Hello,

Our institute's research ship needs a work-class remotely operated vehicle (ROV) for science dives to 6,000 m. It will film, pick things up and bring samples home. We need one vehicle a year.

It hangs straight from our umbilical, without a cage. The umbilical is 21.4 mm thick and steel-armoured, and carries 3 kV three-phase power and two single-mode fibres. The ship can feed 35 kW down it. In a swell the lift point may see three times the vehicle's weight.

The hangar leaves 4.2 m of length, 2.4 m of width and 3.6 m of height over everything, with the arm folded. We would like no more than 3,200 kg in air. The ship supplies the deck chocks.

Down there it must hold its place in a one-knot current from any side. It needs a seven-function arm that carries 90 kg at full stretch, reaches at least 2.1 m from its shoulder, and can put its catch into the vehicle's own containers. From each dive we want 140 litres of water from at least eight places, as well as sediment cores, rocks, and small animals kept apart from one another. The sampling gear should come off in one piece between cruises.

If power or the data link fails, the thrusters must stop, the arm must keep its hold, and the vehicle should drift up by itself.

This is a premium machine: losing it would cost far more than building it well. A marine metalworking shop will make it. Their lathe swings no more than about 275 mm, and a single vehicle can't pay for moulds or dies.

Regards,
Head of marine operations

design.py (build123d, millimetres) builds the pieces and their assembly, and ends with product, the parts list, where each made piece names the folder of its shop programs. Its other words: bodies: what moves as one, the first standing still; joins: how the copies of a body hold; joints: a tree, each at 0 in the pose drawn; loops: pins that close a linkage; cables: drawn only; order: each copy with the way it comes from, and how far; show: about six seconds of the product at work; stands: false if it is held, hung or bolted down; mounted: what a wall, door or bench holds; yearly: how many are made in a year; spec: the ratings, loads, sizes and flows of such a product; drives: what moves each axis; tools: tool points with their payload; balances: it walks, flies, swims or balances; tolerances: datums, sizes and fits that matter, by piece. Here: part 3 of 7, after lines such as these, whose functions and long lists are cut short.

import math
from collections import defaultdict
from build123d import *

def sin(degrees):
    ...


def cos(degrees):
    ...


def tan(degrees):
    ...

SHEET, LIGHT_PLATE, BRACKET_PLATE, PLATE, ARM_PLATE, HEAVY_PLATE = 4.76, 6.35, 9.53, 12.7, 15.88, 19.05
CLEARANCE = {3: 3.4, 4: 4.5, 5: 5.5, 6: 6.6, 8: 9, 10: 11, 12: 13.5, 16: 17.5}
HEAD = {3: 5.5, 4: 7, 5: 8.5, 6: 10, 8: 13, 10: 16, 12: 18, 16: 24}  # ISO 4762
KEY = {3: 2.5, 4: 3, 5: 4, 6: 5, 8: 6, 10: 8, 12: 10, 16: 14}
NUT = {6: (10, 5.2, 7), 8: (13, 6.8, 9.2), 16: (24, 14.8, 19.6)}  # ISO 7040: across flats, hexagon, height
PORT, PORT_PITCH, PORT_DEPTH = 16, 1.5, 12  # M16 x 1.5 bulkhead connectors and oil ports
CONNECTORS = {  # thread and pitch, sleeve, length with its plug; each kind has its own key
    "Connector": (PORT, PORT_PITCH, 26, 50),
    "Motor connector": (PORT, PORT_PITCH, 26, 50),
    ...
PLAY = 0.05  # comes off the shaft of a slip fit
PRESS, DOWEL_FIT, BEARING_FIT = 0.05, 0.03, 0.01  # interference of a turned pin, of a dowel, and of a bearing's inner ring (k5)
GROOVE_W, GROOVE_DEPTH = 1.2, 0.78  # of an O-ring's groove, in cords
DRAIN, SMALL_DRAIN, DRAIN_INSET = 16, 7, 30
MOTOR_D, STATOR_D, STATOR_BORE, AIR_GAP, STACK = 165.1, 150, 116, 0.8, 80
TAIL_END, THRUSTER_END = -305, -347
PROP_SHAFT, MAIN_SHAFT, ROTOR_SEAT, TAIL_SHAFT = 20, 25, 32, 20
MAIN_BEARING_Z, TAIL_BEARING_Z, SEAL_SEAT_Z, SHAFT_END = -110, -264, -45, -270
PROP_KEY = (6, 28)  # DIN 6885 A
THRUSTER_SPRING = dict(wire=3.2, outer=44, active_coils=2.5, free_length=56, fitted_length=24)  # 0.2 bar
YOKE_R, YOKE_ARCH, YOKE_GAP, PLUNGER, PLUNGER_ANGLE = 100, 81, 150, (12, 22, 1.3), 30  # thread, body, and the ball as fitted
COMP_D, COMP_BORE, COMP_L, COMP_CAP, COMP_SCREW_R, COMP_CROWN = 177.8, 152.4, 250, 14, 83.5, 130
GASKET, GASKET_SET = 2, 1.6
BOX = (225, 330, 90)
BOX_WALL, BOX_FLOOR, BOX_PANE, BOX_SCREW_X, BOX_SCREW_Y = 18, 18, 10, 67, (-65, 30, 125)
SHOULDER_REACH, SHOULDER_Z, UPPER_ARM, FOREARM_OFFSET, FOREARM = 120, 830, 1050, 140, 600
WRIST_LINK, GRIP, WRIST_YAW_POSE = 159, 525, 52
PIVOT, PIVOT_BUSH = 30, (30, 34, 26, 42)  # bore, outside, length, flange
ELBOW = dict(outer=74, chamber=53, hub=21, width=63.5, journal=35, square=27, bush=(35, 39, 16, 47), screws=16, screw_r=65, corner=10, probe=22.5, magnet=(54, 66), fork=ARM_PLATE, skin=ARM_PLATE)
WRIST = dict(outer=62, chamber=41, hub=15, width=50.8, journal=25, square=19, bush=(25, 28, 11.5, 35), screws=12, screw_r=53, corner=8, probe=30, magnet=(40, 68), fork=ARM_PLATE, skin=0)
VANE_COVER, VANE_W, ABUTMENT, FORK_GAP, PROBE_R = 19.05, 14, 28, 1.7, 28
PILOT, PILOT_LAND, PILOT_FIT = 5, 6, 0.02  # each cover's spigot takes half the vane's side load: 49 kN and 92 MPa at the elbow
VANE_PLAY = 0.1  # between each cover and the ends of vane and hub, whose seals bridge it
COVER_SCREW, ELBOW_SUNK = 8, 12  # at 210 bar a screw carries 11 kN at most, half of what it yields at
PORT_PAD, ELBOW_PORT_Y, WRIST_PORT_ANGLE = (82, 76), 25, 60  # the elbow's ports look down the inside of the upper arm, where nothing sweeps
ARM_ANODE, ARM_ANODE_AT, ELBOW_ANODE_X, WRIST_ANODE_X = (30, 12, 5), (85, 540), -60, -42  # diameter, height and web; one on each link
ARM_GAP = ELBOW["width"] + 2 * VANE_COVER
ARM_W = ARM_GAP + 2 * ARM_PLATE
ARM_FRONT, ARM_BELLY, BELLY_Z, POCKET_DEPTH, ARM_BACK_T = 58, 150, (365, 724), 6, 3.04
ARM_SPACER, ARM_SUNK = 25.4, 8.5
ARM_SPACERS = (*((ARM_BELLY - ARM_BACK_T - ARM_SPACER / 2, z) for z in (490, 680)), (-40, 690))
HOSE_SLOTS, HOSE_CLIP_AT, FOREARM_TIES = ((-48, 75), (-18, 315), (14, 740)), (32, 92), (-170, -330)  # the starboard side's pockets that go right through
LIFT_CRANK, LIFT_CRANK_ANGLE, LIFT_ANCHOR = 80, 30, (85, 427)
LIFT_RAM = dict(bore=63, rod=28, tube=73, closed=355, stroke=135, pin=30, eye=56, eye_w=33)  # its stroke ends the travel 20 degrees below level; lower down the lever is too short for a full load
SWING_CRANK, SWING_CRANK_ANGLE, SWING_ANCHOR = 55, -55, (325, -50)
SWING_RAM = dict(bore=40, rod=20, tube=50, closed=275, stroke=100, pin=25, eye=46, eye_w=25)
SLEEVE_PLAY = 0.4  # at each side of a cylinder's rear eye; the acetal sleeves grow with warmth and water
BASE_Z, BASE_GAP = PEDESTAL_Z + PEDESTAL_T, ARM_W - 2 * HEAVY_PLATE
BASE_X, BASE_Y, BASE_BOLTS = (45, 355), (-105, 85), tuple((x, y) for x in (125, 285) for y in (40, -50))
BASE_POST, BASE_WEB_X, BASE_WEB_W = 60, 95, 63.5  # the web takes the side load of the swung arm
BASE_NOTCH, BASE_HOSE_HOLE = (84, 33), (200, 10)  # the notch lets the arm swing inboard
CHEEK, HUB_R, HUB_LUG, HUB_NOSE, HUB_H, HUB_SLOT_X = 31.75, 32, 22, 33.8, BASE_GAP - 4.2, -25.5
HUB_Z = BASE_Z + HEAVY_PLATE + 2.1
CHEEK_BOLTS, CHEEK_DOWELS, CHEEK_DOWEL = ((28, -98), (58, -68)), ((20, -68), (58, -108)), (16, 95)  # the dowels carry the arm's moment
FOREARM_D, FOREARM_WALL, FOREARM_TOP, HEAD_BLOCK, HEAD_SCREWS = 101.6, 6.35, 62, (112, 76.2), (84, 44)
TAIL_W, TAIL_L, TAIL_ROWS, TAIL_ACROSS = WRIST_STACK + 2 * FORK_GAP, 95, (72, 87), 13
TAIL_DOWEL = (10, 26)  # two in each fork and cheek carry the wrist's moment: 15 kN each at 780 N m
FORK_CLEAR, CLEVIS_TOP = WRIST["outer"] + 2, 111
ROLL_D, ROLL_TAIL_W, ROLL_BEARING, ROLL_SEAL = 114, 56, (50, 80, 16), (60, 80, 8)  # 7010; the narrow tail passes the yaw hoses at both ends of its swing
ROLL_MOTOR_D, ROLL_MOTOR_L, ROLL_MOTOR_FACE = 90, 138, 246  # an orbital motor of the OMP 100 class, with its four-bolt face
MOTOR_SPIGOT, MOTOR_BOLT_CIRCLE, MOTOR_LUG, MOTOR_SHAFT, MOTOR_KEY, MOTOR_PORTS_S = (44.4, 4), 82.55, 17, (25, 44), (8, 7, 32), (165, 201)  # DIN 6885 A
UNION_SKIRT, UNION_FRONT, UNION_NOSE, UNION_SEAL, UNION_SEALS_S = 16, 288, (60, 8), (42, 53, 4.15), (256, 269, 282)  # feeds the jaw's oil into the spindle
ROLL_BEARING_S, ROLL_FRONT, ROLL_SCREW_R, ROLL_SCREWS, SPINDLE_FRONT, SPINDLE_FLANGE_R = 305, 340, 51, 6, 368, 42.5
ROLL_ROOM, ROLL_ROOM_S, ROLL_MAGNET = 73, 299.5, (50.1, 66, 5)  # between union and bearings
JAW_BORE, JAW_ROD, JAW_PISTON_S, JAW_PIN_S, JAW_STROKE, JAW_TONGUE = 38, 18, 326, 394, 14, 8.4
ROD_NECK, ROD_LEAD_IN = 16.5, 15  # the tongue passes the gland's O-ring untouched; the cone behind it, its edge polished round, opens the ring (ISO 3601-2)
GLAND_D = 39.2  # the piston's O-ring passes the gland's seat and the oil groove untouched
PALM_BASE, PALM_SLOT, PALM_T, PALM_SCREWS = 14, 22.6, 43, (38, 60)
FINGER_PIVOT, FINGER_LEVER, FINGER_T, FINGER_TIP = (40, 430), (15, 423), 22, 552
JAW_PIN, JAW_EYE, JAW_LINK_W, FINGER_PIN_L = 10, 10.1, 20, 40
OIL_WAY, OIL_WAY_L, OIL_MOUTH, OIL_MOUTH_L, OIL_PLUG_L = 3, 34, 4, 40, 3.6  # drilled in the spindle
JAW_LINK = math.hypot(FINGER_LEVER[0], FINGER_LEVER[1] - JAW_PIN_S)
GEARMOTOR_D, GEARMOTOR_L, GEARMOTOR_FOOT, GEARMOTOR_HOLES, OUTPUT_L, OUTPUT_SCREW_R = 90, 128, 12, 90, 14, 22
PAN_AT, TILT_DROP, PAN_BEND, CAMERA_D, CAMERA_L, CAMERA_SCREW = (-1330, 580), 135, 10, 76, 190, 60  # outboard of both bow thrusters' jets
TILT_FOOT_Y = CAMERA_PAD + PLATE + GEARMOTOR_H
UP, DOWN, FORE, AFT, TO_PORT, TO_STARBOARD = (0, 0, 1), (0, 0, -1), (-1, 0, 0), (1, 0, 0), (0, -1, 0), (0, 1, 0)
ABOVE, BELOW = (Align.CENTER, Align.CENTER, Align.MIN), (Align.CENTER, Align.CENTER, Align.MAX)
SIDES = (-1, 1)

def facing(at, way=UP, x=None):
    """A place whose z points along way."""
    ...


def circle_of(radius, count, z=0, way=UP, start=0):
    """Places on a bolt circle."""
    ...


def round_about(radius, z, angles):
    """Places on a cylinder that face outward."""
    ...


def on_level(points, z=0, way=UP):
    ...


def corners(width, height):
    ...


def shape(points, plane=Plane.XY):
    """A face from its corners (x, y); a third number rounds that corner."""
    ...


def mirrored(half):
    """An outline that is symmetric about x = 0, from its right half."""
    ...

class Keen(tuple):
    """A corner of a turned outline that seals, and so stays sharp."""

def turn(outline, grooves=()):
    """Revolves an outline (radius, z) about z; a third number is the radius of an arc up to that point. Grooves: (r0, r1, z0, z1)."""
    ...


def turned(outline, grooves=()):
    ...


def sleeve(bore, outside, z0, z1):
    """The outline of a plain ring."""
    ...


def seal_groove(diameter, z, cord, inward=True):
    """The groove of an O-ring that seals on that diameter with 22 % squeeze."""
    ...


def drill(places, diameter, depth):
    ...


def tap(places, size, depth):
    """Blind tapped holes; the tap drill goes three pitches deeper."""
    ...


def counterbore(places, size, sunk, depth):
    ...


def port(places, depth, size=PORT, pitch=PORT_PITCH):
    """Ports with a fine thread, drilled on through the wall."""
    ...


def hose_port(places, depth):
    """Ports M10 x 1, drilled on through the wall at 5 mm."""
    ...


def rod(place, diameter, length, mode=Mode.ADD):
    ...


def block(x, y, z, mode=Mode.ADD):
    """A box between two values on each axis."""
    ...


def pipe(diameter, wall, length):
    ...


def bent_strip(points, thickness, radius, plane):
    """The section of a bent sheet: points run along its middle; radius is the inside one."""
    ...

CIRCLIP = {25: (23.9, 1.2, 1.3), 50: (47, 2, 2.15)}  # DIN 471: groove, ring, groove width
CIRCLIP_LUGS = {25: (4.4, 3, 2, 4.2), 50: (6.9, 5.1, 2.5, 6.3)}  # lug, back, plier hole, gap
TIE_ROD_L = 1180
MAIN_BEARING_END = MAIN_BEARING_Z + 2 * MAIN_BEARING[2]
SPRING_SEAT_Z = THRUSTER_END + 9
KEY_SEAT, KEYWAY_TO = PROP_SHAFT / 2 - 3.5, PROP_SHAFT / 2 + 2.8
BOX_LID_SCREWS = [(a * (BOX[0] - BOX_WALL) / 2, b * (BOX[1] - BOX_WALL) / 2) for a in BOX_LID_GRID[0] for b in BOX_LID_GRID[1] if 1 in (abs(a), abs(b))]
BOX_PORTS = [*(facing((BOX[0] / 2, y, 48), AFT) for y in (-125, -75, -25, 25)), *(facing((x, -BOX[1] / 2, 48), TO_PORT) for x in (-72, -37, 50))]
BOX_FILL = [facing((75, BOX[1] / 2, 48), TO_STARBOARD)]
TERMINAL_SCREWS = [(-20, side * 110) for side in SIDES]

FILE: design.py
def box_outline(thickness, holes):
    with BuildSketch() as outline:
        RectangleRounded(BOX[0], BOX[1], 12)
    extrude(outline.sketch, amount=thickness)
    if holes:
        drill(on_level(BOX_LID_SCREWS, thickness), holes, thickness)


def box_room(z0, z1):
    with BuildSketch(Plane.XY.offset(z0)) as room:
        RectangleRounded(BOX[0] - 2 * BOX_WALL, BOX[1] - 2 * BOX_WALL, 14)
    extrude(room.sketch, amount=z1 - z0, mode=Mode.SUBTRACT)


def make_junction_box():
    with BuildPart() as box:
        box_outline(BOX[2], None)
        box_room(BOX_FLOOR, BOX[2])
        tap(on_level(BOX_LID_SCREWS, BOX[2]), 6, 15)
        tap(on_level([(BOX_SCREW_X, y) for y in BOX_SCREW_Y], 0, DOWN), 8, 11.5)  # blind, so that no hole passes into the oil
        tap(on_level(TERMINAL_SCREWS, BOX_FLOOR), 3, 6)
        port(BOX_PORTS, BOX_WALL)
        hose_port(BOX_FILL, BOX_WALL)
    return box.part


def make_white_junction_box():
    return make_junction_box()


def make_box_gasket():
    with BuildPart() as gasket:
        box_outline(GASKET, CLEARANCE[6])
        box_room(0, GASKET)
    return gasket.part


def make_box_pane():
    with BuildPart() as pane:
        box_outline(BOX_PANE, CLEARANCE[6])
    return pane.part


def make_window_frame():
    bar = 20
    width, height = ((size - 3 * bar) / 2 for size in BOX[:2])
    with BuildPart() as frame:
        box_outline(LIGHT_PLATE, CLEARANCE[6])
        with BuildSketch():
            with GridLocations(width + bar, height + bar, 2, 2):
                RectangleRounded(width, height, 10)
        extrude(amount=LIGHT_PLATE, mode=Mode.SUBTRACT)
    return frame.part


def make_box_lid():
    with BuildPart() as lid:
        box_outline(LIGHT_PLATE, CLEARANCE[6])
    return lid.part


# ================================================================ Pan and tilt head


def make_pan_bracket():
    """Hangs under the pan motor's flange at z = 0; the tilt motor stands on its leg."""
    middle = [(-40, -LIGHT_PLATE / 2), (TILT_FOOT_Y + LIGHT_PLATE / 2, -LIGHT_PLATE / 2), (TILT_FOOT_Y + LIGHT_PLATE / 2, -TILT_DROP - 62)]
    with BuildPart() as bracket:
        extrude(bent_strip(middle, LIGHT_PLATE, PAN_BEND, Plane.YZ), amount=62, both=True)
        drill(circle_of(OUTPUT_SCREW_R, 4, start=45), CLEARANCE[6], LIGHT_PLATE)
        drill([facing((x, TILT_FOOT_Y, z - TILT_DROP), TO_PORT) for x, z in corners(GEARMOTOR_HOLES, GEARMOTOR_HOLES)], CLEARANCE[8], LIGHT_PLATE)
    return bracket.part


def make_camera_plate():
    with BuildPart() as plate:
        with BuildSketch():
            RectangleRounded(2 * CAMERA_SCREW + 24, 60, 10)
        extrude(amount=PLATE)
        counterbore(circle_of(OUTPUT_SCREW_R, 4, PLATE, start=45), 6, 6.7, PLATE)
        drill(on_level([(side * CAMERA_SCREW, 0) for side in SIDES], PLATE), CLEARANCE[6], PLATE)
    return plate.part


# ================================================================ Arm: base and shoulder

PIN_HEAD, KEEPER, KEEPER_REACH = 5, 5, 8


def pin_outline(diameter):
    """A pin across the width of the arm, whose head bears on z = 0."""
    r, head = (diameter - PLAY) / 2, diameter / 2 + KEEPER_REACH + 5
    return [(0, 0.5 - ARM_W), (r, 0.5 - ARM_W), (r, 0), (head, 0), (head, PIN_HEAD), (0, PIN_HEAD)]


def keeper(diameter, at=(0, 0), z=PIN_HEAD):
    """The screw through a pin's head that keeps it from turning and from coming out."""
    return Pos(at[0] + diameter / 2 + KEEPER_REACH, at[1], z)


def kept_pin(diameter):
    with BuildPart() as pin:
        turn(pin_outline(diameter))
        drill([keeper(diameter)], CLEARANCE[KEEPER], PIN_HEAD)
    return pin.part


BASE_OUTLINE = [(-38, -38, 37), (BASE_X[0] - 10, -38, 8), (BASE_X[0] - 4, BASE_Y[0], 6), (BASE_X[1] + 6, BASE_Y[0], 6), (BASE_X[1] + 6, BASE_Y[1], 6), (BASE_NOTCH[0], BASE_Y[1], 6), (*BASE_NOTCH, 8),
                (52, BASE_NOTCH[1], 20), (20, 38, 20), (-38, 38, 37)]
INNER_SIDE_X = (BASE_WEB_X - HEAVY_PLATE / 2, BASE_X[1])
SWING_PIN = (SWING_CRANK * cos(SWING_CRANK_ANGLE), SWING_CRANK * sin(SWING_CRANK_ANGLE))


def base_plate():
    """About the swing axis."""
    extrude(shape(BASE_OUTLINE), amount=HEAVY_PLATE)
    drill(on_level([(0, 0)], HEAVY_PLATE), PIVOT, HEAVY_PLATE)
    drill(on_level([SWING_ANCHOR], HEAVY_PLATE), SWING_RAM["pin"], HEAVY_PLATE)


def make_base_sole():
    with BuildPart() as plate:
        base_plate()
        drill(on_level(BASE_BOLTS, HEAVY_PLATE), 16, HEAVY_PLATE)
    return plate.part


def make_base_top():
    with BuildPart() as plate:
        base_plate()
        drill([keeper(PIVOT, z=HEAVY_PLATE), keeper(SWING_RAM["pin"], SWING_ANCHOR, HEAVY_PLATE)], KEEPER, HEAVY_PLATE)
        drill(on_level([BASE_HOSE_HOLE], HEAVY_PLATE), 70, HEAVY_PLATE)  # hoses of the swing cylinder
    return plate.part


def base_side(x0, x1):
    length = x1 - x0
    with BuildPart() as side:
        with BuildSketch():
            Rectangle(length, BASE_GAP)
            RectangleRounded(length - 2 * BASE_POST, BASE_GAP - 24, 8, mode=Mode.SUBTRACT)
        extrude(amount=HEAVY_PLATE)
    return side.part


def make_base_side():
    return base_side(*BASE_X)


def make_base_inner_side():
    return base_side(*INNER_SIDE_X)


def make_base_web():
    with BuildPart() as web:
        Box(HEAVY_PLATE, BASE_WEB_W, BASE_GAP)
    return web.part


CHEEK_SOLE, CHEEK_BACK = HUB_Z - SHOULDER_Z, SHOULDER_REACH - 42
CHEEK_SLOPE = ((-40, -48), (45, CHEEK_SOLE))  # the underside, about the lift axis
CRANK_PIN = (LIFT_CRANK * sin(LIFT_CRANK_ANGLE), LIFT_CRANK * cos(LIFT_CRANK_ANGLE))


def make_swing_hub():
    """Turns on the swing pin; its crank takes the cylinder's eye and its nose the two cheeks."""
    half, lift = HUB_NOSE / 2, Vector(-SHOULDER_REACH, SHOULDER_Z - HUB_Z)
    with BuildPart() as hub:
        with BuildSketch() as outline:
            Circle(HUB_R)
            with Locations(SWING_PIN):
                Circle(HUB_LUG)
            make_hull()
            Rectangle(SHOULDER_REACH, HUB_NOSE, align=(Align.MAX, Align.CENTER))
            fillet(outline.vertices().filter_by(lambda v: -SHOULDER_REACH + 1 < v.X < 0 and abs(abs(v.Y) - half) < 0.01), 10)
        extrude(amount=HUB_H)
        drill(on_level([(0, 0)], HUB_H), PIVOT_BUSH[1], HUB_H)
        drill(on_level([SWING_PIN], HUB_H), SWING_RAM["pin"], HUB_H)
        block((HUB_SLOT_X, SWING_CRANK + HUB_LUG), (-SWING_CRANK - HUB_LUG, HUB_R), [HUB_H / 2 + side * (SWING_RAM["eye_w"] + 1) / 2 for side in SIDES], Mode.SUBTRACT)
        a, b = (Vector(p) + lift for p in CHEEK_SLOPE)
        extrude(shape([(a.X, a.Y), (b.X, b.Y), (a.X, b.Y)], Plane.XZ), amount=half, both=True, mode=Mode.SUBTRACT)
        drill([facing((x + lift.X, half, z + lift.Y), TO_STARBOARD) for x, z in CHEEK_BOLTS], CLEARANCE[12], HUB_NOSE)
        drill([facing((x + lift.X, half, z + lift.Y), TO_STARBOARD) for x, z in CHEEK_DOWELS], CHEEK_DOWEL[0] - DOWEL_FIT, HUB_NOSE)
    return hub.part


def shoulder_cheek():
    """About the lift axis, x aft and y up."""
    x, y = CRANK_PIN
    extrude(shape([(*CHEEK_SLOPE[0], 20), (*CHEEK_SLOPE[1], 10), (CHEEK_BACK, CHEEK_SOLE, 4), (CHEEK_BACK - 6, y + 32, 30), (x - 22, y + 32, 28), (-40, 16, 36)]), amount=CHEEK)
    drill(on_level([(0, 0)], CHEEK), PIVOT_BUSH[1], CHEEK)
    drill(on_level([CRANK_PIN], CHEEK), LIFT_RAM["pin"], CHEEK)
    drill(on_level(CHEEK_DOWELS, CHEEK), CHEEK_DOWEL[0], CHEEK)


def make_port_cheek():
    with BuildPart() as cheek:
        shoulder_cheek()
        counterbore(on_level(CHEEK_BOLTS, CHEEK), 12, 13, CHEEK)
    return cheek.part


def make_starboard_cheek():
    with BuildPart() as cheek:
        shoulder_cheek()
        drill(on_level(CHEEK_BOLTS, CHEEK), 12, CHEEK)
    return cheek.part


LIFT_CRANK_PIN = sleeve(0, LIFT_RAM["pin"] + PRESS, 0, HUB_NOSE + 2 * CHEEK)
SWING_CRANK_PIN = sleeve(0, SWING_RAM["pin"] + PRESS, 0, HUB_H)
LIFT_SLEEVE = sleeve(LIFT_RAM["pin"] + 0.2, 40, 0, (ARM_GAP - LIFT_RAM["eye_w"]) / 2 - SLEEVE_PLAY)
SWING_SLEEVE = sleeve(SWING_RAM["pin"] + 0.2, 35, 0, (BASE_GAP - SWING_RAM["eye_w"]) / 2 - SLEEVE_PLAY)


def make_pivot_pin():
    return kept_pin(PIVOT)


def make_swing_anchor_pin():
    return kept_pin(SWING_RAM["pin"])


def make_lift_crank_pin():
    return turned(LIFT_CRANK_PIN)


def make_swing_crank_pin():
    return turned(SWING_CRANK_PIN)


def make_lift_sleeve():
    return turned(LIFT_SLEEVE)


def make_swing_sleeve():
    return turned(SWING_SLEEVE)


# ================================================================ Upper arm: about the lift axis, x aft and y up

BELLY_FOOT, BELLY_HEAD = (ARM_FRONT + 6, -10), (ELBOW["outer"] - 2, UPPER_ARM + 17)
ELBOW_SCREWS = [(at.position.X, UPPER_ARM + at.position.Y) for at in circle_of(ELBOW["screw_r"], ELBOW["screws"], start=180 / ELBOW["screws"])]


def along_belly(z):
    """How far aft the side plate's edge lies at that height."""
    rows = (BELLY_FOOT, *((ARM_BELLY, y) for y in BELLY_Z), BELLY_HEAD)
    (x0, z0), (x1, z1) = next((a, b) for a, b in zip(rows, rows[1:]) if z <= b[1])
    return x0 + (x1 - x0) * (z - z0) / (z1 - z0)

def arm_pockets():
    """Two rows of slots along the front edge, and a truss in the belly."""
    slots = [[(x, z, 6), (x + 20, z, 6), (x + 20, z + 105, 6), (x, z + 105, 6)] for x in (-48, -18) for z in (75, 195, 315, 435, 555, 720, 840)]
    truss = []
    for z0, z1 in ((110, 230), (245, 370), (740, 850), (865, 960)):
        truss.append([(14, z0, 6), (along_belly(z0) - 26, z0, 6), (14, z1 - 16, 6)])
        truss.append([(26, z1, 6), (along_belly(z0 + 16) - 16, z0 + 16, 6), (along_belly(z1) - 16, z1, 6)])
    return slots + truss


def arm_side(outer_z):
    """outer_z: the face that carries the pockets and takes the screw heads."""
    way = UP if outer_z else DOWN
    with BuildSketch() as outline:
        with Locations((0, 0)):
            Circle(ARM_FRONT)
        with Locations((0, UPPER_ARM)):
            Circle(ELBOW["outer"])
        add(shape([(ARM_BELLY, BELLY_Z[0]), (ARM_BELLY, BELLY_Z[1]), (0, BELLY_Z[0])]))
        make_hull()
    extrude(outline.sketch, amount=ARM_PLATE)
    extrude([shape(pocket, Plane.XY.offset(outer_z)) for pocket in arm_pockets()], amount=-way[2] * POCKET_DEPTH, mode=Mode.SUBTRACT)
    drill(on_level([(0, 0), LIFT_ANCHOR], outer_z, way), PIVOT, ARM_PLATE)
    drill(on_level([(0, UPPER_ARM)], outer_z, way), 70, ARM_PLATE)
    counterbore(on_level(ARM_SPACERS, outer_z, way), 8, ARM_SUNK, ARM_PLATE)


def make_port_arm_side():
    with BuildPart() as side:
        arm_side(ARM_PLATE)
        counterbore(on_level(ELBOW_SCREWS, ARM_PLATE), COVER_SCREW, ELBOW_SUNK, ARM_PLATE)
        drill([keeper(PIVOT, at, ARM_PLATE) for at in ((0, 0), LIFT_ANCHOR)], KEEPER, ARM_PLATE)
    return side.part


def make_starboard_arm_side():
    with BuildPart() as side:
        arm_side(0)
        drill(on_level(ELBOW_SCREWS, ARM_PLATE), COVER_SCREW, ARM_PLATE)
        extrude([shape(pocket) for pocket in arm_pockets() if pocket[0][:2] in HOSE_SLOTS], amount=ARM_PLATE, mode=Mode.SUBTRACT)
        drill(on_level([ARM_ANODE_AT, HOSE_CLIP_AT], ARM_PLATE), 6, ARM_PLATE)
    return side.part


BACK_SCREW_Y = 22


def make_arm_spacer():
    with BuildPart() as bar:
        Box(ARM_SPACER, ARM_SPACER, ARM_GAP)
        tap([facing((0, 0, side * ARM_GAP / 2), (0, 0, side)) for side in SIDES], 8, 16)
        tap([facing((ARM_SPACER / 2, 0, side * BACK_SCREW_Y), AFT) for side in SIDES], 6, 12)
    return bar.part


ARM_BACK = [(along_belly(z) - ARM_BACK_T / 2, z) for z in (260, *BELLY_Z, 975)]
ARM_BACK_W, ARM_BACK_BEND = ARM_GAP - 1, 4


def make_arm_back():
    with BuildPart() as cover:
        extrude(bent_strip(ARM_BACK, ARM_BACK_T, ARM_BACK_BEND, Plane.XY), amount=ARM_BACK_W / 2, both=True)
        drill([facing((ARM_BELLY, z, side * BACK_SCREW_Y), AFT) for _, z in ARM_SPACERS[:2] for side in SIDES], CLEARANCE[6], ARM_BACK_T)
    return cover.part


# ================================================================ Vane actuators: the axis is z, the abutment lies toward +x

FACE_CORD, SHAFT_CORD, VANE_SHOULDER = 2, 2.5, 7
# Vane and abutment seal by a PTFE strip that fills the groove's width, with rubber under it that presses it out.
VANE_SEAL, VANE_GROOVE, SEAL_STRIP, ENERGISER_W, SEAL_PROUD = 3, 4, 1.5, 3, 0.3
HUB_SEAL = 3.2  # a ring in each cover seals both the journal and the hub's end face, so that no oil passes round the shaft


def vane_tenon(size):
    return 0.7 * size["journal"]


def vane_screws(size, z):
    return circle_of(size["screw_r"], size["screws"], z, start=180 / size["screws"])


def pilot_r(size):
    return size["chamber"] + PILOT_LAND


def face_seal_r(size):
    return size["chamber"] + 3


def vane_ports(size):
    if size is ELBOW:
        return [facing((PORT_PAD[0], side * ELBOW_PORT_Y, 0), AFT) for side in SIDES]
    return round_about(size["outer"], 0, (-WRIST_PORT_ANGLE, WRIST_PORT_ANGLE))


def vane_body(size, tail, port_depth):
    """tail: the length and width of the block that stands out behind the abutment."""
    half, end = size["width"] / 2, size["width"] / 2 + PILOT
    with BuildSketch() as section:
        Circle(size["outer"])
        Rectangle(*tail, align=(Align.MIN, Align.CENTER))
        fillet(section.vertices().filter_by(lambda v: 1 < v.X < tail[0] - 1), size["corner"])
    with BuildSketch() as chamber:
        Circle(size["chamber"])
        add(shape([(0, 0), (100, -100 * tan(ABUTMENT)), (100, 100 * tan(ABUTMENT))]), mode=Mode.SUBTRACT)
        Circle(size["hub"] + PLAY)
        fillet(chamber.vertices().filter_by(lambda v: v.X > size["hub"] + 1), size["corner"])
    extrude(section.sketch, amount=end, both=True)
    drill([facing((0, 0, side * end), (0, 0, side)) for side in SIDES], 2 * pilot_r(size), PILOT)
    extrude(chamber.sketch, amount=half, both=True, mode=Mode.SUBTRACT)
    with BuildSketch(Plane.XY.offset(half), Plane.XY.offset(-half)) as grooves:
        Circle(face_seal_r(size) + GROOVE_W * FACE_CORD / 2)
        Circle(face_seal_r(size) - GROOVE_W * FACE_CORD / 2, mode=Mode.SUBTRACT)
    extrude(grooves.sketch, amount=GROOVE_DEPTH * FACE_CORD, both=True, mode=Mode.SUBTRACT)
    block((0, size["hub"] + VANE_SEAL), (-VANE_GROOVE / 2, VANE_GROOVE / 2), (-half, half), Mode.SUBTRACT)
    drill(vane_screws(size, end), CLEARANCE[COVER_SCREW], 2 * end)
    hose_port(vane_ports(size), port_depth)


TAIL_SCREWS, TAIL_DOWELS = [(x, 0) for x in TAIL_ROWS], [(sum(TAIL_ROWS) / 2, side * TAIL_ACROSS) for side in SIDES]
DOWEL_DEPTH, ELBOW_PORT_DEPTH = TAIL_DOWEL[1] / 2 + 2, 44


def tail_places(points, y):
    """In both sides of a tail, at that distance from its middle."""
    return [facing((x, side * y, z), (0, side, 0)) for side in SIDES for x, z in points]


def make_elbow_chamber():
    with BuildPart() as body:
        vane_body(ELBOW, PORT_PAD, ELBOW_PORT_DEPTH)
    return body.part


def make_wrist_chamber():
    with BuildPart() as body:
        vane_body(WRIST, (TAIL_L, TAIL_W), WRIST["outer"] - WRIST["chamber"] + 3)
        tap(tail_places(TAIL_SCREWS, TAIL_W / 2), 8, 15)
        drill(tail_places(TAIL_DOWELS, TAIL_W / 2), TAIL_DOWEL[0] - DOWEL_FIT, DOWEL_DEPTH)
    return body.part


def vane_cover_outline(size):
    bore, outside, length, _ = size["bush"]
    seat, spigot = VANE_COVER - length + (outside - bore) / 2, pilot_r(size) - PILOT_FIT / 2
    return [Keen((bore / 2 + PLAY, HUB_SEAL)), (size["hub"], HUB_SEAL), Keen((size["hub"], 0)), (spigot, 0), (spigot, PILOT), (size["outer"], PILOT), (size["outer"], VANE_COVER),
            (outside / 2, VANE_COVER), (outside / 2, seat), (bore / 2 + PLAY, seat)]


def probe_place(size):
    return round_about(size["outer"], (PILOT + VANE_COVER) / 2, [size["probe"]])[0]


def vane_cover(size, probe=True):
    turn(vane_cover_outline(size))
    if probe:
        drill([probe_place(size)], 8.1, size["outer"] - PROBE_R)


def make_elbow_cover():
    with BuildPart() as cover:
        vane_cover(ELBOW)
        drill(vane_screws(ELBOW, VANE_COVER), CLEARANCE[COVER_SCREW], VANE_COVER)
    return cover.part


def make_wrist_cover():
    with BuildPart() as cover:
        vane_cover(WRIST)
        counterbore(vane_screws(WRIST, VANE_COVER), COVER_SCREW, ARM_SUNK, VANE_COVER)
    return cover.part


def make_wrist_tapped_cover():
    with BuildPart() as cover:
        vane_cover(WRIST, probe=False)
        drill(vane_screws(WRIST, VANE_COVER), COVER_SCREW, VANE_COVER)
    return cover.part


def fork_face(size):
    """From the actuator's middle to the inner face of a fork plate."""
    return size["width"] / 2 + VANE_COVER + size["skin"] + FORK_GAP


def vane_shaft_blank(size):
    half, end, journal, hub = size["width"] / 2 - VANE_PLAY, fork_face(size) + size["fork"], (size["journal"] - PLAY) / 2, size["hub"]
    return [(0, -end), (journal, -end), (journal, -half), Keen((hub, -half)), Keen((hub, half)), (journal, half), (journal, end), (0, end)]


def vane_shaft(size):
    """The vane is brazed in the slot toward -x; the squares take the fork plates."""
    with BuildPart() as shaft:
        turn(vane_shaft_blank(size))
        block((-size["chamber"], -size["journal"] / 2), (-VANE_W / 2, VANE_W / 2), (-size["width"] / 2, size["width"] / 2), Mode.SUBTRACT)
        with BuildSketch(Plane.YZ.offset(vane_tenon(size) - size["journal"] / 2)):
            RectangleRounded(VANE_W, size["width"] - 4, 5)
        extrude(amount=-size["journal"], mode=Mode.SUBTRACT)
        with BuildSketch(*(Plane.XY.offset(side * (fork_face(size) + size["fork"])) for side in SIDES)):
            Circle(size["journal"])
            Rectangle(size["square"] - PLAY, size["square"] - PLAY, mode=Mode.SUBTRACT)
        extrude(amount=size["fork"], both=True, mode=Mode.SUBTRACT)
    return shaft.part


def vane_edge(size, outer, inner):
    """A strip along the vane's three free edges, between two depths under the chamber's walls."""
    tip, root, z = -size["chamber"], -size["journal"] / 2, size["width"] / 2
    half = [(root, z - outer), (tip + outer, z - outer), (tip + inner, z - inner), (root, z - inner)]
    lower = [(x, -y) for x, y in half]
    return shape([*half[:2], lower[1], lower[0], lower[3], lower[2], *half[2:]], Plane.XZ)


def vane(size):
    root, z, y = -size["journal"] / 2, size["width"] / 2 - VANE_PLAY, (VANE_W - PLAY) / 2
    with BuildPart() as blade:
        block((-size["chamber"], root), (-y, y), (-z, z))
        block((root, root + vane_tenon(size) - 0.5), (-y, y), (VANE_SHOULDER - z, z - VANE_SHOULDER))
        Cylinder(size["chamber"] - PLAY, size["width"], mode=Mode.INTERSECT)
        extrude(vane_edge(size, 0, VANE_SEAL), amount=VANE_GROOVE / 2, both=True, mode=Mode.SUBTRACT)
    return blade.part


STRIP_W, OIL_FILM = VANE_GROOVE - PLAY, 0.02


def vane_seal(size):
    with BuildPart() as seal:
        extrude(vane_edge(size, OIL_FILM, SEAL_STRIP), amount=STRIP_W / 2, both=True)
    return seal.part


def vane_energiser(size):
    with BuildPart() as rubber:
        extrude(vane_edge(size, SEAL_STRIP, VANE_SEAL + SEAL_PROUD), amount=ENERGISER_W / 2, both=True)
    return rubber.part


def abutment_seal(size):
    end = size["width"] / 2
    with BuildPart() as seal:
        block((size["hub"] + OIL_FILM, size["hub"] + SEAL_STRIP), (-STRIP_W / 2, STRIP_W / 2), (-end, end))
    return seal.part


def abutment_energiser(size):
    end = (size["width"] + SEAL_PROUD) / 2
    with BuildPart() as rubber:
        block((size["hub"] + SEAL_STRIP, size["hub"] + VANE_SEAL + SEAL_PROUD), (-ENERGISER_W / 2, ENERGISER_W / 2), (-end, end))
    return rubber.part


def make_elbow_vane_energiser():
    return vane_energiser(ELBOW)


def make_wrist_vane_energiser():
    return vane_energiser(WRIST)


def make_elbow_abutment_energiser():
    return abutment_energiser(ELBOW)


def make_wrist_abutment_energiser():
    return abutment_energiser(WRIST)


def make_elbow_abutment_seal():
    return abutment_seal(ELBOW)


def make_wrist_abutment_seal():
    return abutment_seal(WRIST)


def make_elbow_vane():
    return vane(ELBOW)


def make_wrist_vane():
    return vane(WRIST)


def make_elbow_vane_seal():
    return vane_seal(ELBOW)


def make_wrist_vane_seal():
    return vane_seal(WRIST)


def make_elbow_vane_shaft():
    return vane_shaft(ELBOW)


def make_wrist_vane_shaft():
    return vane_shaft(WRIST)


def fork_plate(size, outline, anode_x, screws, screw, dowels=()):
    with BuildPart() as fork:
        with BuildSketch():
            add(shape(outline))
            Rectangle(size["square"], size["square"], mode=Mode.SUBTRACT)
        extrude(amount=size["fork"])
        drill(on_level(screws, size["fork"]), CLEARANCE[screw], size["fork"])
        drill(on_level([(anode_x, 0)], size["fork"]), 6, size["fork"])
        if dowels:
            drill(on_level(dowels, size["fork"]), TAIL_DOWEL[0], size["fork"])
    return fork.part


def make_elbow_fork():
    end, half = -FOREARM_OFFSET - HEAD_BLOCK[0] / 2 + 1, HEAD_BLOCK[1] / 2
    return fork_plate(ELBOW, [(40, -40, 38), (40, 40, 38), (end, half, 10), (end, -half, 10)], ELBOW_ANODE_X, [(x - FOREARM_OFFSET, y) for x, y in corners(*HEAD_SCREWS)], 10)


def make_wrist_fork():
    end = FORK_CLEAR - WRIST_LINK
    screws, dowels = ([(x - WRIST_LINK, y) for x, y in points] for points in (TAIL_SCREWS, TAIL_DOWELS))
    return fork_plate(WRIST, [(35, -36, 33), (35, 36, 33), (-25, 33, 40), (end, 24, 6), (end, -24, 6), (-25, -33, 40)], WRIST_ANODE_X, screws, 8, dowels)


# ================================================================ Forearm: along z, from the level of the elbow

FOREARM_L = FOREARM_TOP + FOREARM - CLEVIS_TOP
FOREARM_CAP = [(20, -12), (FOREARM_D / 2 - FOREARM_WALL - 0.05, -12), (FOREARM_D / 2 - FOREARM_WALL - 0.05, 0), (FOREARM_D / 2, 0), (FOREARM_D / 2 - 8, 10, -12), (20, 10)]
CLEVIS_W = TAIL_W + 2 * 13


def make_forearm_tube():
    return pipe(FOREARM_D, FOREARM_WALL, FOREARM_L)


def make_forearm_head():
    half = fork_face(ELBOW)
    with BuildPart() as head:
        with BuildSketch():
            RectangleRounded(HEAD_BLOCK[0], 2 * half, 6)
            Circle(FOREARM_D / 2 + 0.15, mode=Mode.SUBTRACT)
        extrude(amount=HEAD_BLOCK[1] / 2, both=True)
        tap([facing((x, side * half, z), (0, side, 0)) for x, z in corners(*HEAD_SCREWS) for side in SIDES], 10, 22)
    return head.part


def make_forearm_cap():
    return turned(FOREARM_CAP)


def make_forearm_clevis():
    """In the coordinates of the pitch actuator, whose tail it takes."""
    with BuildPart() as clevis:
        with BuildSketch(Plane.YZ.offset(FORK_CLEAR)):
            RectangleRounded(CLEVIS_W, CLEVIS_W, 28)
        extrude(amount=CLEVIS_TOP - FORK_CLEAR)
        block((0, TAIL_L), (-TAIL_W / 2 - PLAY, TAIL_W / 2 + PLAY), (-CLEVIS_W, CLEVIS_W), Mode.SUBTRACT)
        drill(tail_places(TAIL_SCREWS, CLEVIS_W / 2), CLEARANCE[8], 14)
        drill(tail_places(TAIL_DOWELS, CLEVIS_W / 2), TAIL_DOWEL[0], 14)
        drill([facing((CLEVIS_TOP, 0, side * 38), AFT) for side in SIDES], 12, CLEVIS_TOP - TAIL_L)  # drains
    return clevis.part


# ================================================================ Hand: z runs from the yaw axis to the finger tips; y is the yaw axis

ROLL_BEARING_END = ROLL_BEARING_S + 2 * ROLL_BEARING[2]
NOSE_SEAL = 1.35 * FACE_CORD  # the chamfer that holds an O-ring in a corner
# From the wrist: the flooded housing round the motor, the union block that the motor is bolted to, the bearing housing and its nose ring. Six long screws tie them together.
CUP_R, CUP_FLOOR, UNION_REAR, UNION_END = ROLL_MOTOR_D / 2 + 1, ROLL_MOTOR_FACE - ROLL_MOTOR_L - 1, ROLL_MOTOR_FACE - UNION_SKIRT, UNION_FRONT + UNION_NOSE[1]
ROLL_HOUSING = [(0, FORK_CLEAR), (ROLL_D / 2, FORK_CLEAR), (ROLL_D / 2, UNION_REAR), (CUP_R, UNION_REAR), (CUP_R, CUP_FLOOR), (0, CUP_FLOOR)]
STEM_END, STEM_R, SPIGOT_SEAT_R = ROLL_MOTOR_FACE + MOTOR_SPIGOT[1] + 1, (UNION_SEAL[0] - PLAY) / 2, (MOTOR_SPIGOT[0] + PLAY) / 2
UNION_R, UNION_NOSE_R, UNION_RING_S = UNION_SEAL[0] / 2 + PLAY, UNION_NOSE[0] / 2 - PLAY, UNION_FRONT + UNION_NOSE[1] / 2
GALLERIES_S, GALLERY_W, GALLERY_DEPTH = [(a + b) / 2 for a, b in zip(UNION_SEALS_S, UNION_SEALS_S[1:])], 3.15, 2.5
UNION_BLOCK = ([(SPIGOT_SEAT_R + NOSE_SEAL, ROLL_MOTOR_FACE), (CUP_R, ROLL_MOTOR_FACE), (CUP_R, UNION_REAR), (ROLL_D / 2, UNION_REAR), (ROLL_D / 2, UNION_FRONT), (UNION_NOSE_R, UNION_FRONT),
                (UNION_NOSE_R, UNION_END - 0.5), (UNION_R + 2, UNION_END - 0.5), (UNION_R + 2, UNION_FRONT), (UNION_R, UNION_FRONT - 2), (UNION_R, STEM_END), (SPIGOT_SEAT_R, STEM_END),
                (SPIGOT_SEAT_R, ROLL_MOTOR_FACE + NOSE_SEAL)],
               [seal_groove(UNION_NOSE[0], UNION_RING_S, FACE_CORD), *((UNION_R, UNION_SEAL[1] / 2, s - UNION_SEAL[2] / 2, s + UNION_SEAL[2] / 2) for s in UNION_SEALS_S),
                *((UNION_R, UNION_R + GALLERY_DEPTH, s - GALLERY_W / 2, s + GALLERY_W / 2) for s in GALLERIES_S)])
BEARING_HOUSING = [(UNION_NOSE[0] / 2, UNION_FRONT), (ROLL_D / 2, UNION_FRONT), (ROLL_D / 2, ROLL_FRONT), (ROLL_BEARING[1] / 2 + NOSE_SEAL, ROLL_FRONT), (ROLL_BEARING[1] / 2, ROLL_FRONT - NOSE_SEAL),
                   (ROLL_BEARING[1] / 2, ROLL_BEARING_S), (ROLL_ROOM / 2, ROLL_BEARING_S), (ROLL_ROOM / 2, UNION_END), (UNION_NOSE[0] / 2, UNION_END)]
NOSE_RING_END = ROLL_FRONT + 14
NOSE_RING = [(36, ROLL_BEARING_END), (ROLL_BEARING[1] / 2 - PLAY, ROLL_BEARING_END), (ROLL_BEARING[1] / 2 - PLAY, ROLL_FRONT), (ROLL_D / 2, ROLL_FRONT), (ROLL_D / 2, NOSE_RING_END),
             (ROLL_SEAL[1] / 2, NOSE_RING_END), (ROLL_SEAL[1] / 2, NOSE_RING_END - 9), (36, NOSE_RING_END - 9)]
ROLL_SEAT_R, JAW_FLOOR, GLAND_S, SOCKET_END = (ROLL_BEARING[0] + BEARING_FIT) / 2, JAW_PISTON_S - 2, SPINDLE_FRONT - 12, ROLL_MOTOR_FACE + MOTOR_SHAFT[1] + 8
OIL_GROOVE_S, SOCKET_R, MOTOR_KEY_SEAT, MOTOR_KEYWAY_TO = GLAND_S - 2.65, MOTOR_SHAFT[0] / 2, MOTOR_SHAFT[0] / 2 - 4, MOTOR_SHAFT[0] / 2 + 3.3
KEYWAY_END = ROLL_MOTOR_FACE + MOTOR_SHAFT[1]  # the slotting tool runs out into a hole there
MOTOR_KEY_S = KEYWAY_END - 4 - MOTOR_KEY[2] / 2
WRIST_SPINDLE = ([(SOCKET_R, STEM_END), (STEM_R - 1, STEM_END), (STEM_R, STEM_END + 2), (STEM_R, UNION_END), (ROLL_SEAT_R, UNION_END), (ROLL_SEAT_R, ROLL_BEARING_END),
                  (ROLL_SEAL[0] / 2, ROLL_BEARING_END), (ROLL_SEAL[0] / 2, NOSE_RING_END + 2), (SPINDLE_FLANGE_R, NOSE_RING_END + 2), (SPINDLE_FLANGE_R, SPINDLE_FRONT),
                  (GLAND_D / 2 + 0.7, SPINDLE_FRONT), (GLAND_D / 2, SPINDLE_FRONT - 2), (GLAND_D / 2, OIL_GROOVE_S), (JAW_BORE / 2, OIL_GROOVE_S - 2), (JAW_BORE / 2, JAW_FLOOR), (0, JAW_FLOOR),
                  (0, SOCKET_END), (SOCKET_R, SOCKET_END)],
                 [(ROLL_SEAT_R, CIRCLIP[50][0] / 2, ROLL_BEARING_S - CIRCLIP[50][2], ROLL_BEARING_S), (GLAND_D / 2, 22, OIL_GROOVE_S, GLAND_S)])
WALL_WAY_R, WALL_MOUTH_R, STEM_WAY_R, CROSS_WAY_S = 22.4, 22.8, 16.75, ROLL_BEARING_S + ROLL_BEARING[2] / 2
SHUT_ANGLE, OPEN_ANGLE, LEAK_ANGLE = 90, 180, 270  # the keyway lies at 0


def in_stem(angle, s=STEM_END):
    return facing((STEM_WAY_R * cos(angle), STEM_WAY_R * sin(angle), s), DOWN)


WIDE_MOUTHS = facing((0, -ROLL_SEAT_R, CROSS_WAY_S), TO_PORT), facing((0, WALL_MOUTH_R, SPINDLE_FRONT)), in_stem(SHUT_ANGLE), in_stem(OPEN_ANGLE)
OIL_WAYS = (  # mouth, diameter and depth; the mouths above are plugged
    # To shut the jaw: from the rear gallery up the stem, across, and along the wall to the groove behind the gland
    # To open it: from the front gallery up the stem to the floor of the bore
    # The motor's leakage passes the union's seals inside the stem, and comes out ahead of them
    *((in_stem(angle), OIL_MOUTH, OIL_MOUTH_L) for angle in (SHUT_ANGLE, OPEN_ANGLE, LEAK_ANGLE)),
    *((in_stem(angle, STEM_END + OIL_MOUTH_L), OIL_WAY, end + 1 - STEM_END - OIL_MOUTH_L) for angle, end in ((SHUT_ANGLE, CROSS_WAY_S), (OPEN_ANGLE, JAW_FLOOR))),
    *((round_about(STEM_R, s, [angle])[0], OIL_WAY, STEM_R - STEM_WAY_R) for angle, s in zip((SHUT_ANGLE, OPEN_ANGLE, LEAK_ANGLE), (*GALLERIES_S, UNION_FRONT + 1))),
    (WIDE_MOUTHS[0], OIL_MOUTH, ROLL_SEAT_R + WALL_WAY_R - OIL_WAY_L), (facing((0, WALL_WAY_R - OIL_WAY_L, CROSS_WAY_S), TO_PORT), OIL_WAY, OIL_WAY_L),
    (WIDE_MOUTHS[1], OIL_MOUTH, SPINDLE_FRONT - CROSS_WAY_S + 1 - OIL_WAY_L), (facing((0, WALL_WAY_R, CROSS_WAY_S - 1 + OIL_WAY_L)), OIL_WAY, OIL_WAY_L),
)
PISTON_SEAL_S, GLAND_SEAL_S = JAW_PISTON_S + 7, SPINDLE_FRONT - 6
TONGUE_S, ROD_R, ROD_END = JAW_PIN_S - JAW_LINK_W / 2 - 1, (JAW_ROD - PLAY) / 2, JAW_PIN_S + 11
NECK_S = TONGUE_S - 1
JAW_PISTON = ([(0, JAW_PISTON_S), ((JAW_BORE - PLAY) / 2, JAW_PISTON_S), ((JAW_BORE - PLAY) / 2, JAW_PISTON_S + 14), (ROD_R, JAW_PISTON_S + 14),
               (ROD_R, NECK_S - (ROD_R - ROD_NECK / 2) / tan(ROD_LEAD_IN)), (ROD_NECK / 2, NECK_S), (ROD_NECK / 2, ROD_END), (0, ROD_END)],
              [seal_groove(JAW_BORE, PISTON_SEAL_S, SHAFT_CORD)])
JAW_GLAND = (sleeve(JAW_ROD, GLAND_D + PRESS, GLAND_S, SPINDLE_FRONT), [seal_groove(GLAND_D + PRESS, GLAND_SEAL_S, SHAFT_CORD), seal_groove(JAW_ROD, GLAND_SEAL_S, SHAFT_CORD, False)])
ROLL_PORT_ANGLES, ROLL_FILL_ANGLE, MOTOR_PORT_R, MOTOR_SUNK, NOSE_SUNK = (78, 102), 30, ROLL_MOTOR_D / 2 - 1, 11, 6.5
MOTOR_PORTS = [round_about(MOTOR_PORT_R, s, [90])[0] for s in MOTOR_PORTS_S]
JAW_PORTS = [round_about(ROLL_D / 2, s, [angle])[0] for s, angle in zip(GALLERIES_S, ROLL_PORT_ANGLES)]
JAW_PORT_DEPTH = 11
GALLERY_WAYS = [(at * Pos(0, 0, -JAW_PORT_DEPTH), OIL_WAY, ROLL_D / 2 - UNION_R - 1 - JAW_PORT_DEPTH) for at in JAW_PORTS]
# The bearings' room is full of oil. Its drain takes the leakage of motor and union to the main compensator, which is the pump's reservoir and keeps the room 0.2 bar above the sea.
ROLL_PROBE, ROLL_DRAIN, ROLL_FILL = round_about(ROLL_D / 2, ROLL_ROOM_S, (*ROLL_PORT_ANGLES, ROLL_FILL_ANGLE))
ROLL_PROBE_DEPTH, ROLL_PORT_DEPTH = (ROLL_D - ROLL_ROOM) / 2 - 3.5, (ROLL_D - ROLL_ROOM) / 2 + 1


def hand_places(points, y):
    """The tail's pattern on the roll housing's flats."""
    return [facing((x, side * y, WRIST_LINK - s), (0, side, 0)) for side in SIDES for s, x in points]


def roll_screws(s):
    return circle_of(ROLL_SCREW_R, ROLL_SCREWS, s)


def motor_bolts(s):
    return circle_of(MOTOR_BOLT_CIRCLE / 2, 4, s, start=45)


def make_roll_housing():
    with BuildPart() as housing:
        turn(ROLL_HOUSING)
        for side in SIDES:
            block((-ROLL_D, ROLL_D), (side * TAIL_W / 2, side * ROLL_D), (0, TAIL_L + 1), Mode.SUBTRACT)
            block((side * ROLL_TAIL_W / 2, side * ROLL_D), (-ROLL_D, ROLL_D), (0, TAIL_L + 1), Mode.SUBTRACT)
        tap(hand_places(TAIL_SCREWS, TAIL_W / 2), 8, 15)
        drill(hand_places(TAIL_DOWELS, TAIL_W / 2), TAIL_DOWEL[0] - DOWEL_FIT, DOWEL_DEPTH)
        tap(roll_screws(UNION_REAR), 6, 14)
        for s in MOTOR_PORTS_S:
            drill(round_about(ROLL_D / 2, s, [90]), 22, ROLL_D / 2 - CUP_R + 2)
        drill(round_about(ROLL_D / 2, CUP_FLOOR + 8, [270]), SMALL_DRAIN, ROLL_D / 2 - CUP_R + 2)
    return housing.part


def make_union_block():
    with BuildPart() as union:
        turn(*UNION_BLOCK)
        counterbore(motor_bolts(UNION_FRONT), 10, MOTOR_SUNK, UNION_FRONT - ROLL_MOTOR_FACE)
        drill(motor_bolts(ROLL_MOTOR_FACE), MOTOR_LUG + 2, UNION_SKIRT)
        drill(roll_screws(UNION_FRONT), CLEARANCE[6], UNION_FRONT - UNION_REAR)
        hose_port(JAW_PORTS, JAW_PORT_DEPTH)
        for mouth, diameter, depth in GALLERY_WAYS:
            drill([mouth], diameter, depth)
    return union.part


def make_roll_bearing_housing():
    with BuildPart() as housing:
        turn(BEARING_HOUSING)
        drill(roll_screws(ROLL_FRONT), CLEARANCE[6], ROLL_FRONT - UNION_FRONT)
        hose_port([ROLL_DRAIN, ROLL_FILL], ROLL_PORT_DEPTH)
        drill([ROLL_PROBE], 8.1, ROLL_PROBE_DEPTH)
    return housing.part


def make_roll_nose_ring():
    with BuildPart() as ring:
        turn(NOSE_RING)
        counterbore(roll_screws(NOSE_RING_END), 6, NOSE_SUNK, NOSE_RING_END - ROLL_FRONT)
    return ring.part


def make_wrist_spindle():
    """Is keyed on the motor's shaft, turns in the union's seals, and is also the jaw's cylinder."""
    with BuildPart() as spindle:
        turn(*WRIST_SPINDLE)
        block((0, MOTOR_KEYWAY_TO), (-MOTOR_KEY[0] / 2, MOTOR_KEY[0] / 2), (STEM_END, KEYWAY_END), Mode.SUBTRACT)
        drill(round_about(STEM_R, KEYWAY_END + 1, [0]), MOTOR_KEY[0] + 1, STEM_R - SOCKET_R + 2)
        drill(on_level(corners(*PALM_SCREWS[::-1]), SPINDLE_FRONT), 8, 12)
        for mouth, diameter, depth in OIL_WAYS:
            drill([mouth], diameter, depth)
    return spindle.part


def make_jaw_piston():
    with BuildPart() as piston:
        turn(*JAW_PISTON)
        for side in SIDES:
            block((side * JAW_TONGUE / 2, side * JAW_ROD), (-JAW_ROD, JAW_ROD), (TONGUE_S, JAW_PIN_S + JAW_LINK_W), Mode.SUBTRACT)
        drill([facing((JAW_TONGUE / 2, 0, JAW_PIN_S), AFT)], JAW_PIN - DOWEL_FIT, JAW_TONGUE)
    return piston.part


def make_jaw_gland():
    return turned(*JAW_GLAND)


def make_palm():
    (y, s), floor = FINGER_PIVOT, SPINDLE_FRONT + PALM_BASE
    with BuildPart() as palm:
        extrude(shape(mirrored([(30, SPINDLE_FRONT), (30, floor + 4, 10), (y + 16, s - 12, 16), (y + 16, s + 16, 14), (0, s + 16)]), Plane.YZ), amount=PALM_T / 2, both=True)
        block((-38, 38), (-30, 30), (SPINDLE_FRONT, floor))
        block((-PALM_SLOT / 2, PALM_SLOT / 2), (-80, 80), (floor, s + 20), Mode.SUBTRACT)
        drill(on_level([(0, 0)], floor), JAW_ROD + 1, PALM_BASE)
        drill(on_level(corners(*PALM_SCREWS[::-1]), floor), CLEARANCE[8], PALM_BASE)
        drill([facing((PALM_T / 2, side * y, s), AFT) for side in SIDES], JAW_PIN - DOWEL_FIT, PALM_T)
        drill([facing((PALM_T / 2, 0, JAW_PIN_S), AFT)], JAW_PIN + 1, PALM_T)  # the piston's pin goes in here
    return palm.part


def make_finger():
    """x runs across the hand and y along it; the link lies in the pocket at +z."""
    (x, s), (lever_x, lever_s) = FINGER_PIVOT, FINGER_LEVER
    outline = [(lever_x - 11, lever_s - 12, 10), (x + 14, s - 17, 13), (x + 14, s + 55, 70), (x - 6, FINGER_TIP - 20, 50), (8, FINGER_TIP, 4), (0.2, FINGER_TIP), (0.2, GRIP - 6),
               (20, s + 62, 40), (25, s + 19, 10), (lever_x - 11, lever_s + 11, 10)]
    with BuildPart() as finger:
        extrude(shape(outline), amount=FINGER_T / 2, both=True)
        extrude(shape([(-10, s - 40), (x - 10, s - 40), (x - 10, s + 12, 6), (-10, s + 12)], Plane.XY.offset(JAW_TONGUE / 2)), amount=FINGER_T, mode=Mode.SUBTRACT)
        drill(on_level([FINGER_PIVOT], FINGER_T / 2), JAW_EYE, FINGER_T)
        drill(on_level([FINGER_LEVER], FINGER_T / 2), JAW_PIN - DOWEL_FIT, FINGER_T)
    return finger.part


def make_jaw_link():
    with BuildPart() as link:
        with BuildSketch():
            SlotCenterToCenter(JAW_LINK, JAW_LINK_W)
        extrude(amount=LIGHT_PLATE)
        drill(on_level([(side * JAW_LINK / 2, 0) for side in SIDES], LIGHT_PLATE), JAW_EYE, LIGHT_PLATE)
    return link.part


# ================================================================ Bought parts


def hexagon(across, z0, z1, mode=Mode.ADD):
    with BuildSketch(Plane.XY.offset(z0)) as section:
        RegularPolygon(across / 2, 6, major_radius=False)
    extrude(section.sketch, amount=z1 - z0, mode=mode)


def make_screw(size, length):
    """ISO 4762."""
    with BuildPart() as screw:
        rod(Pos(0, 0, -length), size, length)
        rod(Pos(0, 0, 0), HEAD[size], size)
        hexagon(KEY[size], 0.45 * size, size, Mode.SUBTRACT)
    return screw.part


def make_countersunk_screw():
    """ISO 10642 M5 x 16."""
    with BuildPart() as screw:
        turn([(0, -16), (2.5, -16), (2.5, -3.1), (5.6, 0), (0, 0)])
        hexagon(3, -2, 0, Mode.SUBTRACT)
    return screw.part


def make_set_screw():
    """ISO 4026 M6 x 12."""
    with BuildPart() as screw:
        rod(Pos(0, 0, -12), 6, 12)
        hexagon(3, -3.5, 0, Mode.SUBTRACT)
    return screw.part


def make_lock_nut(size):
    across, body, height = NUT[size]
    with BuildPart() as nut:
        hexagon(across, 0, body)
        rod(Pos(0, 0, 0), 0.92 * across, height)
        rod(Pos(0, 0, 0), size, height, Mode.SUBTRACT)
    return nut.part


def make_ring(bore, outside, length):
    return pipe(outside, (outside - bore) / 2, length)


def make_pin(diameter, length):
    return turned(sleeve(0, diameter, 0, length))


def make_tie_rod():
    return turned(sleeve(0, 16, -TIE_ROD_L, 0))


def make_o_ring(bore, cord):
    with BuildPart() as ring:
        Torus((bore + cord) / 2, cord / 2)
    return ring.part


def make_shaft_circlip(size):
    (groove, thickness, _), (lug, back, hole, gap) = CIRCLIP[size], CIRCLIP_LUGS[size]
    inner, across = groove / 2, gap / 2 + hole
    with BuildPart() as ring:
        with BuildSketch() as flat:
            with Locations((0, 0.2 * back)):
                Circle(inner + 0.8 * back)
            with Locations((-across, -0.6 * inner), (across, -0.6 * inner)):
                Rectangle(2 * hole, inner + lug, align=(Align.CENTER, Align.MAX))
            Circle(inner + lug, mode=Mode.INTERSECT)
            Circle(inner, mode=Mode.SUBTRACT)
            Rectangle(gap, inner + 2 * lug, align=(Align.CENTER, Align.MAX), mode=Mode.SUBTRACT)
            fillet(flat.vertices(), 0.15 * back)
            down = math.sqrt((inner + lug - hole) ** 2 - across**2)
            with Locations((-across, -down), (across, -down)):
                Circle(hole / 2, mode=Mode.SUBTRACT)
        extrude(amount=thickness)
    return ring.part


def make_bore_circlip():
    """DIN 472 52 x 2."""
    outer, lug, back, hole, gap = 27.5, 6.7, 4.7, 2.5, 7.6
    reach, across = outer - lug + hole, gap / 2 + hole
    angle = math.asin(across / reach)
    with BuildPart() as ring:
        with BuildSketch() as flat:
            Circle(outer + back)
            with Locations((0, -0.2 * back)):
                Circle(outer - 0.8 * back, mode=Mode.SUBTRACT)
            with Locations(Rot(0, 0, math.degrees(angle)) * Pos(-gap / 4, -outer)):
                Rectangle(2 * hole + gap / 2, 2 * lug)
            mirror(about=Plane.YZ)
            Circle(outer, mode=Mode.INTERSECT)
            Rectangle(gap, 2 * outer, align=(Align.CENTER, Align.MAX), mode=Mode.SUBTRACT)
            fillet(flat.vertices(), 0.2 * back)
            with Locations(*[(side * across, -reach * math.cos(angle)) for side in SIDES]):
                Circle(hole / 2, mode=Mode.SUBTRACT)
        extrude(amount=2)
    return ring.part


def make_lip_seal():
    bore, outside, width = ROLL_SEAL
    r, room = bore / 2, (outside - bore) / 2
    case = [(0.93, 0), (1, 0.1), (1, 0.9), (0.93, 1), (0.76, 1), (0.72, 0.95), (0.72, 0.28)]
    lip = [(0.3, 0.28), (0.25, 0.42), (0.3, 0.56), (0.3, 0.76), (0.36, 0.8), (0.36, 0.88), (0.3, 0.95), (0.23, 0.95), (0, 0.72), (0.205, 0.28), (0.22, 0)]
    with BuildPart() as seal:
        with BuildSketch(Plane.XZ):
            Polygon(*[(r + a * room, b * width) for a, b in case], *[(r + a * width, b * width) for a, b in lip], align=None)
            with Locations((r + 0.34 * width, 0.66 * width)):
                Circle(0.07 * width)  # the garter spring
        revolve(axis=Axis.Z)
    return seal.part


def race_d(bearing):
    return bearing[0] + 0.32 * (bearing[1] - bearing[0])


def make_inner_ring(bearing):
    return make_ring(bearing[0], race_d(bearing), bearing[2])


def make_outer_ring(bearing):
    return make_ring(race_d(bearing) + 0.1, bearing[1], bearing[2])


def make_flanged_bush(bore, outside, length, flange):
    """The flange bears on z = 0, and the bush goes down into its housing."""
    wall = (outside - bore) / 2
    return turned([(bore / 2, wall - length), (outside / 2, wall - length), (outside / 2, 0), (flange / 2, 0), (flange / 2, wall), (bore / 2, wall)])


def make_propeller_key():
    with BuildPart() as key:
        with BuildSketch(Plane.YZ.offset(KEY_SEAT)):
            SlotOverall(PROP_KEY[1], PROP_KEY[0], rotation=90)
        extrude(amount=PROP_KEY[0])
    return key.part


def make_stator():
    with BuildPart() as stator:
        add(make_ring(STATOR_BORE, STATOR_D, STACK))
        with PolarLocations(STATOR_BORE / 2, 18):
            Box(3, 2, STACK, align=ABOVE, mode=Mode.SUBTRACT)  # slot mouths
    return stator.part


def make_winding_head():
    return turned([(STATOR_BORE / 2 + 2, 0), (71, 0), (71, 7), (68, 10), (STATOR_BORE / 2 + 5, 10), (STATOR_BORE / 2 + 2, 7)])


def make_rotor():
    with BuildPart() as rotor:
        add(make_ring(ROTOR_SEAT, STATOR_BORE - 2 * AIR_GAP, STACK))
        with PolarLocations(34, 6):
            Cylinder(10, STACK, align=ABOVE, mode=Mode.SUBTRACT)
    return rotor.part


def make_seal_seat():
    return make_ring(MAIN_SHAFT + 1.5, 40, 8)

def make_seal_head():
    """Its spring is backed by the shaft's circlip."""
    grip, back = (MAIN_SHAFT - DOWEL_FIT) / 2, MAIN_BEARING_END + CIRCLIP[25][1] - SEAL_SEAT_Z
    return turned([(grip, back), (20, back), (20, -20), (17, -20), (17, -8), (19, -8), (19, 0), (grip, 0)])


DIAPHRAGM_Z = SPRING_SEAT_Z + THRUSTER_SPRING["fitted_length"]


def make_thruster_diaphragm():
    """Its wall lies in a fold, which rolls as the oil shrinks and swells."""
    z, fold = TAIL_END, DIAPHRAGM_Z - 1
    return turned([(0, DIAPHRAGM_Z), (44.5, DIAPHRAGM_Z), (44.5, fold), (51.5, fold, -3.6), (51.5, z - 1.5), (60.5, z - 1.5), (60.5, z), (50.4, z), (50.4, fold), (45.6, fold, 2.5),
                   (45.6, DIAPHRAGM_Z + 3), (0, DIAPHRAGM_Z + 3)])


def make_rolling_diaphragm():
    bore, fold = COMP_BORE / 2, COMP_CROWN - 10
    return turned([(0, COMP_CROWN), (68, COMP_CROWN), (68, fold), (bore, fold, -4.2), (bore, COMP_L - 1.5), (78.8, COMP_L - 1.5), (78.8, COMP_L), (bore - 1.2, COMP_L), (bore - 1.2, fold), (69.2, fold, 3),
                   (69.2, COMP_CROWN + 1.2), (0, COMP_CROWN + 1.2)])


def make_connector(name):
    """A bulkhead socket with its keyed plug and locking sleeve on."""
    size, _, lock, length = CONNECTORS[name]
    body, lock_end = lock / 2 - 3, length - 16
    with BuildPart() as connector:
        turn([(0, -PORT_DEPTH), (size / 2, -PORT_DEPTH), (size / 2, 0), (body, 0), (body, 12), (lock / 2, 12), (lock / 2, lock_end), (body, lock_end), (0.8 * body, length), (0, length)])
        hexagon(lock - 4, 0, 8)
    return connector.part


def make_spring_plunger():
    """The ball's tip is the origin."""
    size, length, ball = PLUNGER
    with BuildPart() as plunger:
        turn([(0, -ball - length), (size / 2, -ball - length), (size / 2, -ball), (2.9, -ball), (0, 0, -4)])
        hexagon(6, -ball - length, 4 - ball - length, Mode.SUBTRACT)
    return plunger.part
